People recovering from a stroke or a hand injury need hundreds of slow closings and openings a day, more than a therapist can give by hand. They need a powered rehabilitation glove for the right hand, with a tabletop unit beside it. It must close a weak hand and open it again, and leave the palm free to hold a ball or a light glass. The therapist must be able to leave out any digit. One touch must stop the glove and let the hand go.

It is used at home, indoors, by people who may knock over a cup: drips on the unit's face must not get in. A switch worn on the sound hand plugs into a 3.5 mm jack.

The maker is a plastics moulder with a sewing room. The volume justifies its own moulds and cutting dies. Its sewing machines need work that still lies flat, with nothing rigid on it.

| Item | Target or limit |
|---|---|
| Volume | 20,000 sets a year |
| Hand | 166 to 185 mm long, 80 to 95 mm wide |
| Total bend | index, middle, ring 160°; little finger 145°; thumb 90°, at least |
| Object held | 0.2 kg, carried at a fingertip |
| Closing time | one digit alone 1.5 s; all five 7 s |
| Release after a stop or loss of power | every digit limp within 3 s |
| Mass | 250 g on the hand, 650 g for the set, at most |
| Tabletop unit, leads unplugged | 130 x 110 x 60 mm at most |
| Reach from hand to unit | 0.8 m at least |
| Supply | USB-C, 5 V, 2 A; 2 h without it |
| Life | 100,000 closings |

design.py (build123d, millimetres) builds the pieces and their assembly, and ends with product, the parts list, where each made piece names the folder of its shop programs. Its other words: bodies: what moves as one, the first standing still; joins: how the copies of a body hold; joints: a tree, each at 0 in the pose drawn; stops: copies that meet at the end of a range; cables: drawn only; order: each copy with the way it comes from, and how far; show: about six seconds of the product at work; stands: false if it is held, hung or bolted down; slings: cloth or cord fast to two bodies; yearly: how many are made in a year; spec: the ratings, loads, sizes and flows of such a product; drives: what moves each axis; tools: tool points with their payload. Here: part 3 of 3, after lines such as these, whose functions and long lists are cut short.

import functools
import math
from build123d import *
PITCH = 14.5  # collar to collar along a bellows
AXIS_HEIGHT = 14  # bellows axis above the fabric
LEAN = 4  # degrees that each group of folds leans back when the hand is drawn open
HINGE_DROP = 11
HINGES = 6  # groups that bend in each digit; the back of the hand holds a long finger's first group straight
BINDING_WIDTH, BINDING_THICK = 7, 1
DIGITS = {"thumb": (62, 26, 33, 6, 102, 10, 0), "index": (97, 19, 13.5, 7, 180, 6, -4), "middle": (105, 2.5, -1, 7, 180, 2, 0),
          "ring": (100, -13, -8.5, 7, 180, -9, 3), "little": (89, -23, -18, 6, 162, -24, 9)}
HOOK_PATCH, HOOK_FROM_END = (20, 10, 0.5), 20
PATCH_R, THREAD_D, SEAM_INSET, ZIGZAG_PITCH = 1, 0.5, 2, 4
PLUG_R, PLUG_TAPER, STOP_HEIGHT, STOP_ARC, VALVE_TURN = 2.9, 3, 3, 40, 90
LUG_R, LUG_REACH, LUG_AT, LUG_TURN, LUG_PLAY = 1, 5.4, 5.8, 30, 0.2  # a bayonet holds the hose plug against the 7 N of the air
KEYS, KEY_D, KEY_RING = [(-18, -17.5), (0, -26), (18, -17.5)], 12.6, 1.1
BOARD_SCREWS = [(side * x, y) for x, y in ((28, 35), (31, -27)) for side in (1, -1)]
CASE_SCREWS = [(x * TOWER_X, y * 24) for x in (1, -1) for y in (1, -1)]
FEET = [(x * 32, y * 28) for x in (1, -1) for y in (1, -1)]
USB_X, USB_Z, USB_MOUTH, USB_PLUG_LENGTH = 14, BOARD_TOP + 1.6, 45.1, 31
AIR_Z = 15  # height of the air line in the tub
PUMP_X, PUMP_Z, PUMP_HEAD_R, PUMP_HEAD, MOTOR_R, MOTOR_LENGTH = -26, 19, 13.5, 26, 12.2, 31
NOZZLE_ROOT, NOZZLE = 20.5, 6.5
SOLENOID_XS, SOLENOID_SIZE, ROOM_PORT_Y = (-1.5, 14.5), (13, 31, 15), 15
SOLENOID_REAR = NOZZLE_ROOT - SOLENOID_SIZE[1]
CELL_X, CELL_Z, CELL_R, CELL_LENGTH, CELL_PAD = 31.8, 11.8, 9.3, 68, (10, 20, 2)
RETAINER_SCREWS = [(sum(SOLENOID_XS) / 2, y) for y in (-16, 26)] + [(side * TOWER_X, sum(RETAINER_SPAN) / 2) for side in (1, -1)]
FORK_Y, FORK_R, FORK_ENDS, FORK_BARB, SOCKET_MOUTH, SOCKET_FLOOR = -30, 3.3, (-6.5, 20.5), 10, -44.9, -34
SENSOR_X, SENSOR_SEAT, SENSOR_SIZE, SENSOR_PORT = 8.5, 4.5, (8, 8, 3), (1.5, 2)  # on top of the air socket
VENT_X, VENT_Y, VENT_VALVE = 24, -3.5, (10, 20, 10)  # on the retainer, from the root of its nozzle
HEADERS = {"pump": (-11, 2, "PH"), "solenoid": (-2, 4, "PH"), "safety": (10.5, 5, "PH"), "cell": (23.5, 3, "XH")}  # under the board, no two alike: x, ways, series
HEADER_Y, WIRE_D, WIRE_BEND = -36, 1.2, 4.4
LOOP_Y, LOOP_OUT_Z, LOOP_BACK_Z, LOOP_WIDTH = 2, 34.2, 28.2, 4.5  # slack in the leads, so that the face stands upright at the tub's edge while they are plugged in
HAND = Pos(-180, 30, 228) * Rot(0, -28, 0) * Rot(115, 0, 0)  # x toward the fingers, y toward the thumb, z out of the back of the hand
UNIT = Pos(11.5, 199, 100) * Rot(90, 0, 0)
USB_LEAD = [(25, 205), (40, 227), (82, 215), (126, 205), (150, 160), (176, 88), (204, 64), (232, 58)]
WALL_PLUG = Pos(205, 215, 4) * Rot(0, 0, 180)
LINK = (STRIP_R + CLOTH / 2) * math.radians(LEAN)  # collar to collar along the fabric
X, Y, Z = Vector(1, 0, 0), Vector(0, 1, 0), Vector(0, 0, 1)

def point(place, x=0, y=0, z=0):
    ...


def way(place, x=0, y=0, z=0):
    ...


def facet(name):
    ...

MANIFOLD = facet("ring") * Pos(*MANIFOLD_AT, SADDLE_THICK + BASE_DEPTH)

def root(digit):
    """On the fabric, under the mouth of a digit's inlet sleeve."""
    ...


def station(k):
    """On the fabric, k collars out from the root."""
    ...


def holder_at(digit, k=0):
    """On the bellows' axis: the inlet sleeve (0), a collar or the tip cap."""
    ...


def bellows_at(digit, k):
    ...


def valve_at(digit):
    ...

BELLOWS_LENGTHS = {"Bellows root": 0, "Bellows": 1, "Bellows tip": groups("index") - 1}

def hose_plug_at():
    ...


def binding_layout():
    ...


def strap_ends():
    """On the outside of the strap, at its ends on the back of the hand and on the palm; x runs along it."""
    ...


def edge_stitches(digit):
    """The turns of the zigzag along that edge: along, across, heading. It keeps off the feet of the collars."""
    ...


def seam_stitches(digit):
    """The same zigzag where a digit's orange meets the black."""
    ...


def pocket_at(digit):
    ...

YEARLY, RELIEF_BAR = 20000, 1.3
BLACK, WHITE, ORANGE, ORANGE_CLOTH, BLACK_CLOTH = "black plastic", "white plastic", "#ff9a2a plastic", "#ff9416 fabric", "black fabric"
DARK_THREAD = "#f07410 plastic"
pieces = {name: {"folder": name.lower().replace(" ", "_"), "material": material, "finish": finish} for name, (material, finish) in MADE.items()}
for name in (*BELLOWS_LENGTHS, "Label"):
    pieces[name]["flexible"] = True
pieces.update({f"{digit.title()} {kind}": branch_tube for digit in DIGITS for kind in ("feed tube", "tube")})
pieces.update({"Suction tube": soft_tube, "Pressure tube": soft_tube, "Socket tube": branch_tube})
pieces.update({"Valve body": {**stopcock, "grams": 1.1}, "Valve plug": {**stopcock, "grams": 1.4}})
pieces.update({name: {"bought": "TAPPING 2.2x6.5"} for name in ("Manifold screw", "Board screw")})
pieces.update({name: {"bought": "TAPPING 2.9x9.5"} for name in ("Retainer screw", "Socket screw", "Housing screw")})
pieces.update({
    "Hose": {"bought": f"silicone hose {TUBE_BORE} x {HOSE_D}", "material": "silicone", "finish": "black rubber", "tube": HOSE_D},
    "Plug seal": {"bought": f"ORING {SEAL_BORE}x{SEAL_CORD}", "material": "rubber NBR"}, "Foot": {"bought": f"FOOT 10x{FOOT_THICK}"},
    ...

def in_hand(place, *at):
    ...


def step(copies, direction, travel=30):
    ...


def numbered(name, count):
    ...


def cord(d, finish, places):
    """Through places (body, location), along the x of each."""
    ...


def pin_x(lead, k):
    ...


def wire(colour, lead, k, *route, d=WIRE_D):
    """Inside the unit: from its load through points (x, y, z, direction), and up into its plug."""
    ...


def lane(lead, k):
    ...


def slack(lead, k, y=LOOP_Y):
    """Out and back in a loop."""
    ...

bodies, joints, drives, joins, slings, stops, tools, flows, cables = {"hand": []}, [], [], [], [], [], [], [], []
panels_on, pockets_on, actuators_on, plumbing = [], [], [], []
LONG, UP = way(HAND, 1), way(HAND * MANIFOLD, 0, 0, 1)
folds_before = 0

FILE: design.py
for n, (digit, (*_, count, bend, skew_roll, skew_spread)) in enumerate(DIGITS.items(), 1):
    folds = [f"Bellows root-{n}", *(f"Bellows-{folds_before - 2 * (n - 1) + k}" for k in range(1, count - 1)), f"Bellows tip-{n}"]
    clips = [f"Holder clip-{folds_before + 2 * (n - 1) + k + 1}" for k in range(count + 2)]
    holders = [f"Inlet sleeve-{n}", *(f"Collar-{folds_before - n + k + 1}" for k in range(1, count)), f"Tip cap-{n}"]
    inlet = f"Inlet spigot-{n}"
    folds_before += count
    links = ["hand", *(f"{digit} link {k}" for k in range(1, HINGES + 1))]
    first = count - HINGES
    if digit == "thumb":
        *panels, pocket_copy, band_copy = ["Thumb gusset-1", *(f"Thumb {kind}-1" for kind in ("panel", "tip panel", "pocket", "band"))]
    else:
        *panels, pocket_copy, band_copy = [f"{digit.title()} knuckle panel-1", *(f"Finger {kind}-{n - 1}" for kind in ("panel", "tip panel", "pocket", "band"))]

    # A fist bends each of a finger's groups by 30 degrees. At 110 kPa it then gives 0.18 N m about the fabric, and 0.22 half-way;
    # at the relief valve's 130 kPa, 0.24 or more over the first three quarters of the way.
    # Worn, it bends about the finger's joints, 25 below: it is drawn out by 13, its wall is strained by 21 %, it stays within 0.5 of its line, and it gives 0.19 N m.
    # 40 kPa of vacuum opens the digit with 5.7 N, until the folds close against the holders.
    # One limp digit alone closes in about 1.5 s. All five reach 150 degrees in 3.8 s and a fist in 5.3 s; the full force is there after 8 s.
    for k in range(1, HINGES + 1):
        fold, place = folds[first + k - 1], HAND * bellows_at(digit, first + k - 1) * Pos(PITCH / 2, 0, -HINGE_DROP)
        bodies[links[k]] = [fold, holders[first + k], clips[first + k + 1], *([panels[k // 2]] if k % 2 else [])]
        joints.append({"name": f"{digit} {k}", "type": "hinge", "on": links[k - 1], "moves": links[k], "at": place.position,
                       "axis": way(place * Rot(skew_roll, 0, 0) * Rot(0, 0, skew_spread), 0, 1), "range": [0, bend / HINGES + LEAN], "flexes": fold})
        drives.append({"joint": f"{digit} {k}", "by": [holders[first + k - 1], fold], "rated": 0.17, "peak": 0.24, "speed": bend / HINGES / 1.5})
        stops.append({"joint": f"{digit} {k}", "at": 0, "between": [holders[first + k - 1], fold]})
    bodies[links[HINGES - 1]].append(pocket_copy)
    bodies[links[HINGES - 3]].append(band_copy)
    for k, panel in enumerate(panels):  # a clip's barbs snap through the punched holes, and then over its holder's sole
        gusset = panel == "Thumb gusset-1"
        slings.append([panel, links[2 * k], links[2 * k + 2 + gusset]])
        joins += [[clips[j + 1], panel, "snap"] for j in range(first + 2 * k if k else 1, first + 2 * k + 3 - gusset)]
    joins += [[clip, "Wrist wrap-1", "snap"] for clip in clips[:2]] + [[clip, holder, "snap"] for clip, holder in zip(clips, [holders[0], *holders])]
    joins += [[panels[0], "Wrist wrap-1", "sew"], [pocket_copy, panels[2], "sew"], [band_copy, panels[1], "sew"]]
    joins += [[fold, holder, "snap"] for k, fold in enumerate(folds) for holder in holders[k:k + 2]]
    joins.append([inlet, folds[0], "weld"])  # heat-sealed in a lap, polyethylene to polyethylene
    out, back = [way(HAND * root(digit) * station(k), 0, 0, 1) for k in range(count + 1)], way(HAND * pocket_at(digit), 0, 0, 1)
    panels_on += [step(panel, way(HAND * root(digit), 1, 0, 0.5)) for panel in panels]
    pockets_on += [step(pocket_copy, back, 5), step(band_copy, back, 5)]
    actuators_on += [{"group": f"{digit} actuator", "steps": [{"put": folds[:1]}, step(inlet, way(HAND * bellows_at(digit, 0), -1), 10),
                                                              *(step(fold, up) for fold, up in zip(folds[1:], out[1:])),
                                                              *(step(holder, up) for holder, up in zip(holders, out))]},
                     step(f"@{digit} actuator", out[count // 2]), *(step(clip, -up, 11) for clip, up in zip(clips, [out[0], *out]))]

    # The zigzag round its edge, which holds band and pocket, and that across its root.
    for stitches in (edge_stitches(digit), seam_stitches(digit)):
        cables.append(cord(THREAD_D, DARK_THREAD, [(links[min(max(round(x / LINK) - first, 0), HINGES)], HAND * root(digit) * station(x / LINK) * Pos(0, y, THREAD_D / 2) * Rot(0, 0, turn))
                                                   for x, y, turn in stitches]))
    tools.append({"on": holders[-1], "at": in_hand(holder_at(digit, count), 0, 0, -AXIS_HEIGHT), "payload_kg": 0.2})

    # The hand valve and its two tubes.
    valve, body, plug = HAND * valve_at(digit), f"Valve body-{n}", f"Valve plug-{n}"
    feed, lead = f"{digit.title()} feed tube-1", f"{digit.title()} tube-1"
    bodies[f"{digit} valve plug"] = [plug]
    joints.append({"name": f"{digit} valve", "type": "hinge", "on": "hand", "moves": f"{digit} valve plug", "at": valve.position, "axis": way(valve, 0, 0, -1),
                   "range": [0, VALVE_TURN], "holds_by": [plug, body]})
    stops += [{"joint": f"{digit} valve", "at": end, "between": [plug, body]} for end in (0, VALVE_TURN)]
    joins += [[feed, "Header-1", "press"], [feed, body, "press"], [lead, body, "press"], [lead, inlet, "press"]]
    plumbing += [step([body, plug], way(valve, 0, 0, 1)), {"put": [lead], "in_place": "threaded"}]  # the tube is bent and pushed on both barbs
    flows.append({"of": "air", "bar": RELIEF_BAR, "in": point(UNIT, SOLENOID_XS[1], NOZZLE_ROOT + 2, AIR_Z), "out": in_hand(holder_at(digit, count)),
                  "open": {f"{digit} valve": 0}, "shut": {f"{digit} valve": VALVE_TURN}, "bore": 1.8})

board_sockets, lead_plugs = ([f"{lead.title()} {half}-1" for lead in HEADERS] for half in ("socket", "plug"))
joins += [
    ["Web strap-1", "Wrist wrap-1", "sew"],  # its hook patches hold it on the wrap's loops, where the wearer sets it
    ["Thumb panel-1", "Thumb gusset-1", "sew"], ["Cuff binding-1", "Wrist wrap-1", "sew"], ["Hook patch-1", "Web strap-1", "sew"], ["Hook patch-2", "Web strap-1", "sew"],
    ["Cuff hook patch-1", "Wrist wrap-1", "sew"], ["Manifold saddle-1", "Wrist wrap-1", "sew"], ["Manifold base-1", "Manifold saddle-1", "sew"],
    ["Label-1", "Thumb feed tube-1", "glue"], ["Header stopper-1", "Header-1", "weld"], ["Header stopper-2", "Header-1", "weld"],
    ["Hose-1", "Header-1", "press"], ["Hose-1", "Hose plug-1", "press"],
    ["Plug seal-1", "Air socket-1", "press"],  # the bayonet holds the plug; the O-ring seals it and keeps it from turning
    ["Suction tube-1", "Pump-1", "press"], ["Suction tube-1", "Solenoid valve-1", "press"], ["Pressure tube-1", "Pump-1", "press"], ["Pressure tube-1", "Solenoid valve-2", "press"],
    *[[f"Socket tube-{k}", other, "press"] for k in (1, 2) for other in (f"Solenoid valve-{k}", "Air socket-1")],
    *[[tie, "Pressure tube-1", "clamp"] for tie in numbered("Cable tie", 2)], ["Vent tube-1", "Air socket-1", "press"], ["Vent tube-1", "Vent valve-1", "press"],
    ["Vent valve-1", "Retainer-1", "glue"], ["Pressure sensor-1", "Air socket-1", "glue"],
    ["Relief valve-1", "Air socket-1", "glue"], ["Silencer-1", "Solenoid valve-2", "press"], ["Pump foam-1", "Pump-1", "glue"], ["Cell pad-1", "Retainer-1", "glue"],
    ["Lens-1", "Top frame-1", "glue"], ["Lens gasket-1", "Housing-1", "glue"], *[[copy, "Housing-1", "glue"] for copy in numbered("Foot", len(FEET))],
    *[[copy, "Board-1", "solder"] for copy in ("USB socket-1", "Jack-1", "Run lamp-1", *board_sockets, *numbered("Touch spring", len(KEYS)))],
    *[[plug, socket, "press"] for plug, socket in zip(lead_plugs, board_sockets)], ["USB plug-1", "USB socket-1", "press"]]  # plugs hold by their detents

FACE, BOTTOM, TOP, RIGHT = way(UNIT, 0, 0, 1), way(UNIT, 0, 0, -1), way(UNIT, 0, 1), way(UNIT, 1)
feeds = [f"{digit.title()} feed tube-1" for digit in DIGITS]
order = [
    {"put": ["Wrist wrap-1"]}, step("Cuff hook patch-1", way(HAND * facet("outer flap"), 1), 50), step("Cuff binding-1", -LONG),
    *panels_on, *pockets_on,
    {"group": "strap", "steps": [{"put": ["Web strap-1"]}, *(step(f"Hook patch-{k + 1}", way(HAND * end, 0, 0, -1), 3) for k, end in enumerate(strap_ends()))]},
    step("@strap", LONG, 5), *actuators_on, *plumbing,
    {"group": "manifold", "steps": [
        {"group": "header", "steps": [{"put": ["Header-1"]}, step("Header stopper-1", way(HAND * MANIFOLD, 0, 1), 10), step("Header stopper-2", way(HAND * MANIFOLD, 0, -1), 10),
                                      *(step(feed, way(HAND * MANIFOLD, -1 if digit == "thumb" else 1), 10) for digit, feed in zip(DIGITS, feeds)),
                                      step("Hose-1", way(HAND * MANIFOLD, -1), 10)]},
        {"put": ["Manifold base-1"]}, step("Manifold saddle-1", -UP), step("@header", UP), step("Manifold cover-1", UP), step(numbered("Manifold screw", 2), -UP)]},
    {"put": ["@manifold"], "path": [way(HAND * MANIFOLD, -8), UP * 30]}, {"put": ["Label-1"], "in_place": "wound"},
    {"group": "hose plug", "steps": [{"put": ["Hose plug-1"]}, step("Plug seal-1", TOP, 10)]}, step("@hose plug", TOP),
    {"group": "pump unit", "steps": [
        {"put": ["Housing-1"]},
        {"group": "air line", "steps": [
            {"put": ["Air socket-1"]}, step("Relief valve-1", -RIGHT, 10), step("Pressure sensor-1", FACE, 10), step(numbered("Socket tube", 2), TOP), step(numbered("Solenoid valve", 2), TOP),
            step("Suction tube-1", TOP), step("Pressure tube-1", TOP),
            {"group": "pump", "steps": [{"put": ["Pump-1"]}, step("Pump foam-1", TOP, 40)]}, step("@pump", -TOP),
            {"put": numbered("Cable tie", 2), "in_place": "tied"}]},
        step("@air line", FACE, 60), step(numbered("Socket screw", 2), FACE), step("Cell-1", FACE, 60),
        {"group": "retainer", "steps": [{"put": ["Retainer-1"]}, step("Cell pad-1", BOTTOM, 10), step("Vent valve-1", FACE, 10)]}, step("@retainer", FACE, 40),
        step(numbered("Retainer screw", len(RETAINER_SCREWS)), FACE), step("Silencer-1", FACE), {"put": ["Vent tube-1"], "in_place": "threaded"},
        {"group": "face", "steps": [
            {"put": ["Top frame-1"]}, step("Light guide-1", BOTTOM, 10),
            {"group": "board", "steps": [{"put": ["Board-1"]}, step(["USB socket-1", "Jack-1", "Run lamp-1", *numbered("Touch spring", len(KEYS))], FACE, 10), step(board_sockets, BOTTOM, 10)]},
            step("@board", BOTTOM), step(numbered("Board screw", len(BOARD_SCREWS)), BOTTOM), step(lead_plugs, BOTTOM, 10), step("Lens-1", FACE)]},
        step("Lens gasket-1", FACE, 10), step("@face", FACE), step(numbered("Housing screw", len(CASE_SCREWS)), BOTTOM, 50), step(numbered("Foot", len(FEET)), BOTTOM, 10)]},
    {**step("@pump unit", TOP, 20), "turn": {"at": hose_plug_at().position, "axis": TOP, "angle": -LUG_TURN}}, step("USB plug-1", TOP), step("Adapter plug-1", Z)]


for end in strap_ends():  # box stitches round the hook patches
    length, width = (size / 2 for size in HOOK_PATCH[:2])
    box = [Rot(0, 0, turn) * Pos(side * (along - 2), -across) for turn, along, across in ((0, length, width), (90, width, length), (180, length, width), (270, width, length)) for side in (-1, 1)]
    cables.append(cord(THREAD_D, DARK_THREAD, [("hand", HAND * end * Pos(HOOK_FROM_END, 0, THREAD_D / 2) * place) for place in [*box, box[0]]]))

# The zigzag stitch along the cuff's binding, on both sides of the manifold.
for creases in (binding_layout()[1][:4], binding_layout()[1][-1:]):
    line = Wire.make_polygon([near + normal * THREAD_D / 2 for sections in creases for near, _, normal in sections], close=False)
    count = round(2 * line.length / ZIGZAG_PITCH)
    zigzag = [(line @ (k / count) + X * (BINDING_WIDTH - SEAM_INSET if k % 2 else SEAM_INSET), line % (k / count)) for k in range(count + 1)]
    cables.append({"d": THREAD_D, "finish": BLACK, "through": [["hand", point(HAND, *at), way(HAND, *direction)] for at, direction in zigzag]})

# Supply rails
#   VBUS 5 V, 1.9 A at most: from the 2 A adapter through the white lead and the USB-C socket, to the TP4056 charger (0.5 A) and through a Schottky diode to VSYS
#   VBAT 3.2 to 4.2 V, 2.1 A at most: from the protected cell through its three-wire lead (plus, minus, thermistor), a 3 A plug and a 3 A resettable fuse;
#     an AO3401A joins it to VSYS only while VBUS is absent, so the unit runs from its lead with a flat cell, and charges meanwhile
#   +5 V, 1.05 A: from VSYS through the drives' switch, a second AO3401A, and the MIC2253 step-up converter, for pump and solenoid valves
#   +3V3, 0.1 A: from VSYS through an MCP1700, for controller and lamps
#   +2V5, 0.1 mA: from +3V3 through a second MCP1700, for the stop key's chip alone; it stays steady while the pump draws the cell down
#   SENSOR_3V3, 2.2 mA: from +3V3 through a third AO3401A, which the stop key's chip opens with the drives' switch.
#     Switched off, with the controller asleep, the unit draws about 0.06 mA: a cell shipped at 30 % lasts well over a year
# Loads and inputs
#   pump, 0.9 A: an AO3400A with a flyback diode, red and black lead. Half-way along its curve a quarter of its 4.5 W reaches the air
#   two solenoid valves, 0.09 A each: an AO3400A with a flyback diode each, blue leads
#     They are alike: off joins the pump to the room, on joins it to the glove. So they work in opposition, and are never on together
#     first off, second on: room, first valve, pump, second valve, glove; the hand closes
#     first on, second off: glove, first valve, pump, second valve, silencer; the hand opens
#     both off: the glove is shut off and holds; the pump starts without load
#   vent valve, 0.06 A: an AO3400A with a flyback diode, yellow leads. Without current it is open, and lets pressure or vacuum off within two seconds
#   pressure sensor: an analogue input, three thin leads. It ends each stroke at the pressure that is set, 110 kPa at most, or at -40 kPa,
#     however many hand valves are shut
#   stop, the middle key: an AT42QT1012 of its own closes and opens the drives' switch, and opens it after 15 minutes. The controller only reads it,
#     so a touch stops the pump and vents the glove whatever the program does
#   two more touch keys: springs on the controller's inputs
#   the mirror glove's switch: the 3.5 mm jack. The glove itself has no wires.
pump_rear, lead_z, cell_end = NOZZLE_ROOT - PUMP_HEAD - MOTOR_LENGTH - 1.2, AIR_Z + 5.5, CELL_LENGTH / 2
sensor_side, sensor_z, vent_end, between = FORK_Y + SENSOR_SIZE[1] / 2, AIR_Z + SENSOR_SEAT + 1.5, VENT_Y + VENT_VALVE[1], (LOOP_OUT_Z + LOOP_BACK_Z) / 2
cables += [wire(colour, "pump", k, (x, pump_rear, PUMP_Z + 1.2, Z), (x, pump_rear, PUMP_Z + 9, Z), (pin_x("pump", k) - LOOP_WIDTH, HEADER_Y + 12, LOOP_OUT_Z, Y), *slack("pump", k, LOOP_Y - 12))
           for k, (colour, x) in enumerate((("red", PUMP_X - 8), ("black", PUMP_X + 8)))]
cables += [wire("blue", "solenoid", k, (x, SOLENOID_REAR, lead_z, -Y), (x, SOLENOID_REAR, LOOP_OUT_Z, Y), *slack("solenoid", k))
           for k in (0, 1) for x in [SOLENOID_XS[0] - 5.9 + WIRE_D * k]]
cables += [wire("blue", "solenoid", k, (x, SOLENOID_REAR, lead_z, -Y), (x, SOLENOID_REAR, between, Y), (pin_x("solenoid", k), SOLENOID_REAR, between, -Y), lane("solenoid", k))
           for k in (2, 3) for x in [SOLENOID_XS[1] + 5.5 - WIRE_D * k]]
cables += [wire("yellow", "safety", k, (x, vent_end, LOOP_BACK_Z, Y), (pin_x("safety", k), vent_end, LOOP_BACK_Z, -Y), lane("safety", k)) for k in (0, 1) for x in [VENT_X + 2 - 4 * k]]
cables += [wire(colour, "safety", k, (x, sensor_side, sensor_z, Y), (x - 2.5, sensor_side + 3, sensor_z + 4, Z), (x - 2.5, sensor_side + 9, LOOP_OUT_Z, Y), *slack("safety", k), d=0.8)
           for k, colour in enumerate(("red", "white", "black"), 2) for x in [SENSOR_X - 5 + k]]
cables += [wire(colour, "cell", k, (x, cell_end, CELL_Z + 3, Y), (x, cell_end + 4.5, CELL_Z + 7.5, Z), (x, cell_end - 4, LOOP_BACK_Z, -Y), (x, VENT_Y, LOOP_BACK_Z, -Y), d=1.4)
           for k, colour in enumerate(("red", "black", "white")) for x in [CELL_X + 0.4 + 2 * k]]
lead_end = point(UNIT, USB_X, USB_MOUTH + USB_PLUG_LENGTH, USB_Z)
arch_points = [lead_end, *(Vector(x, lead_end.Y, z) for x, z in USB_LEAD), point(WALL_PLUG, -35, 0, 10), WALL_PLUG.position]
arch_ways = [TOP, *((after - before).normalized() for before, after in zip(arch_points, arch_points[2:])), way(WALL_PLUG, 1)]
cables.append({"d": 3.5, "finish": WHITE, "through": [["hand", at, direction] for at, direction in zip(arch_points, arch_ways)]})


def grip(**bends):
    """The hinges of each digit named, for its whole bend."""
    return {f"{digit} {k}": bend / HINGES for digit, bend in bends.items() for k in range(1, HINGES + 1)}


OPEN = grip(**dict.fromkeys(DIGITS, 0))
product = {
    "name": "Pneumatic hand rehabilitation glove with pump unit", "yearly": YEARLY, "pieces": pieces, "bodies": bodies, "joins": joins, "joints": joints, "stops": stops,
    "slings": slings, "drives": drives, "tools": tools, "cables": cables, "order": order,
    "stands": False,  # the glove is worn
    "show": [{"light": True, "move": grip(thumb=90, index=126, middle=132, ring=132, little=126), "seconds": 1.5}, {"move": OPEN, "seconds": 1.3},
             {"move": {"thumb valve": VALVE_TURN}, "seconds": 0.5}, {"move": grip(index=168, middle=168, ring=168, little=156), "seconds": 1.6},
             {"move": OPEN, "seconds": 1.5}, {"move": {"thumb valve": 0}, "seconds": 0.4}],
    "spec": {"grams": 550, "volts": 5, "watts": 5, "run_hours": 2, "flows": flows, "loads": [{"in": f"{name}-1", "bar": RELIEF_BAR} for name in BELLOWS_LENGTHS]}}
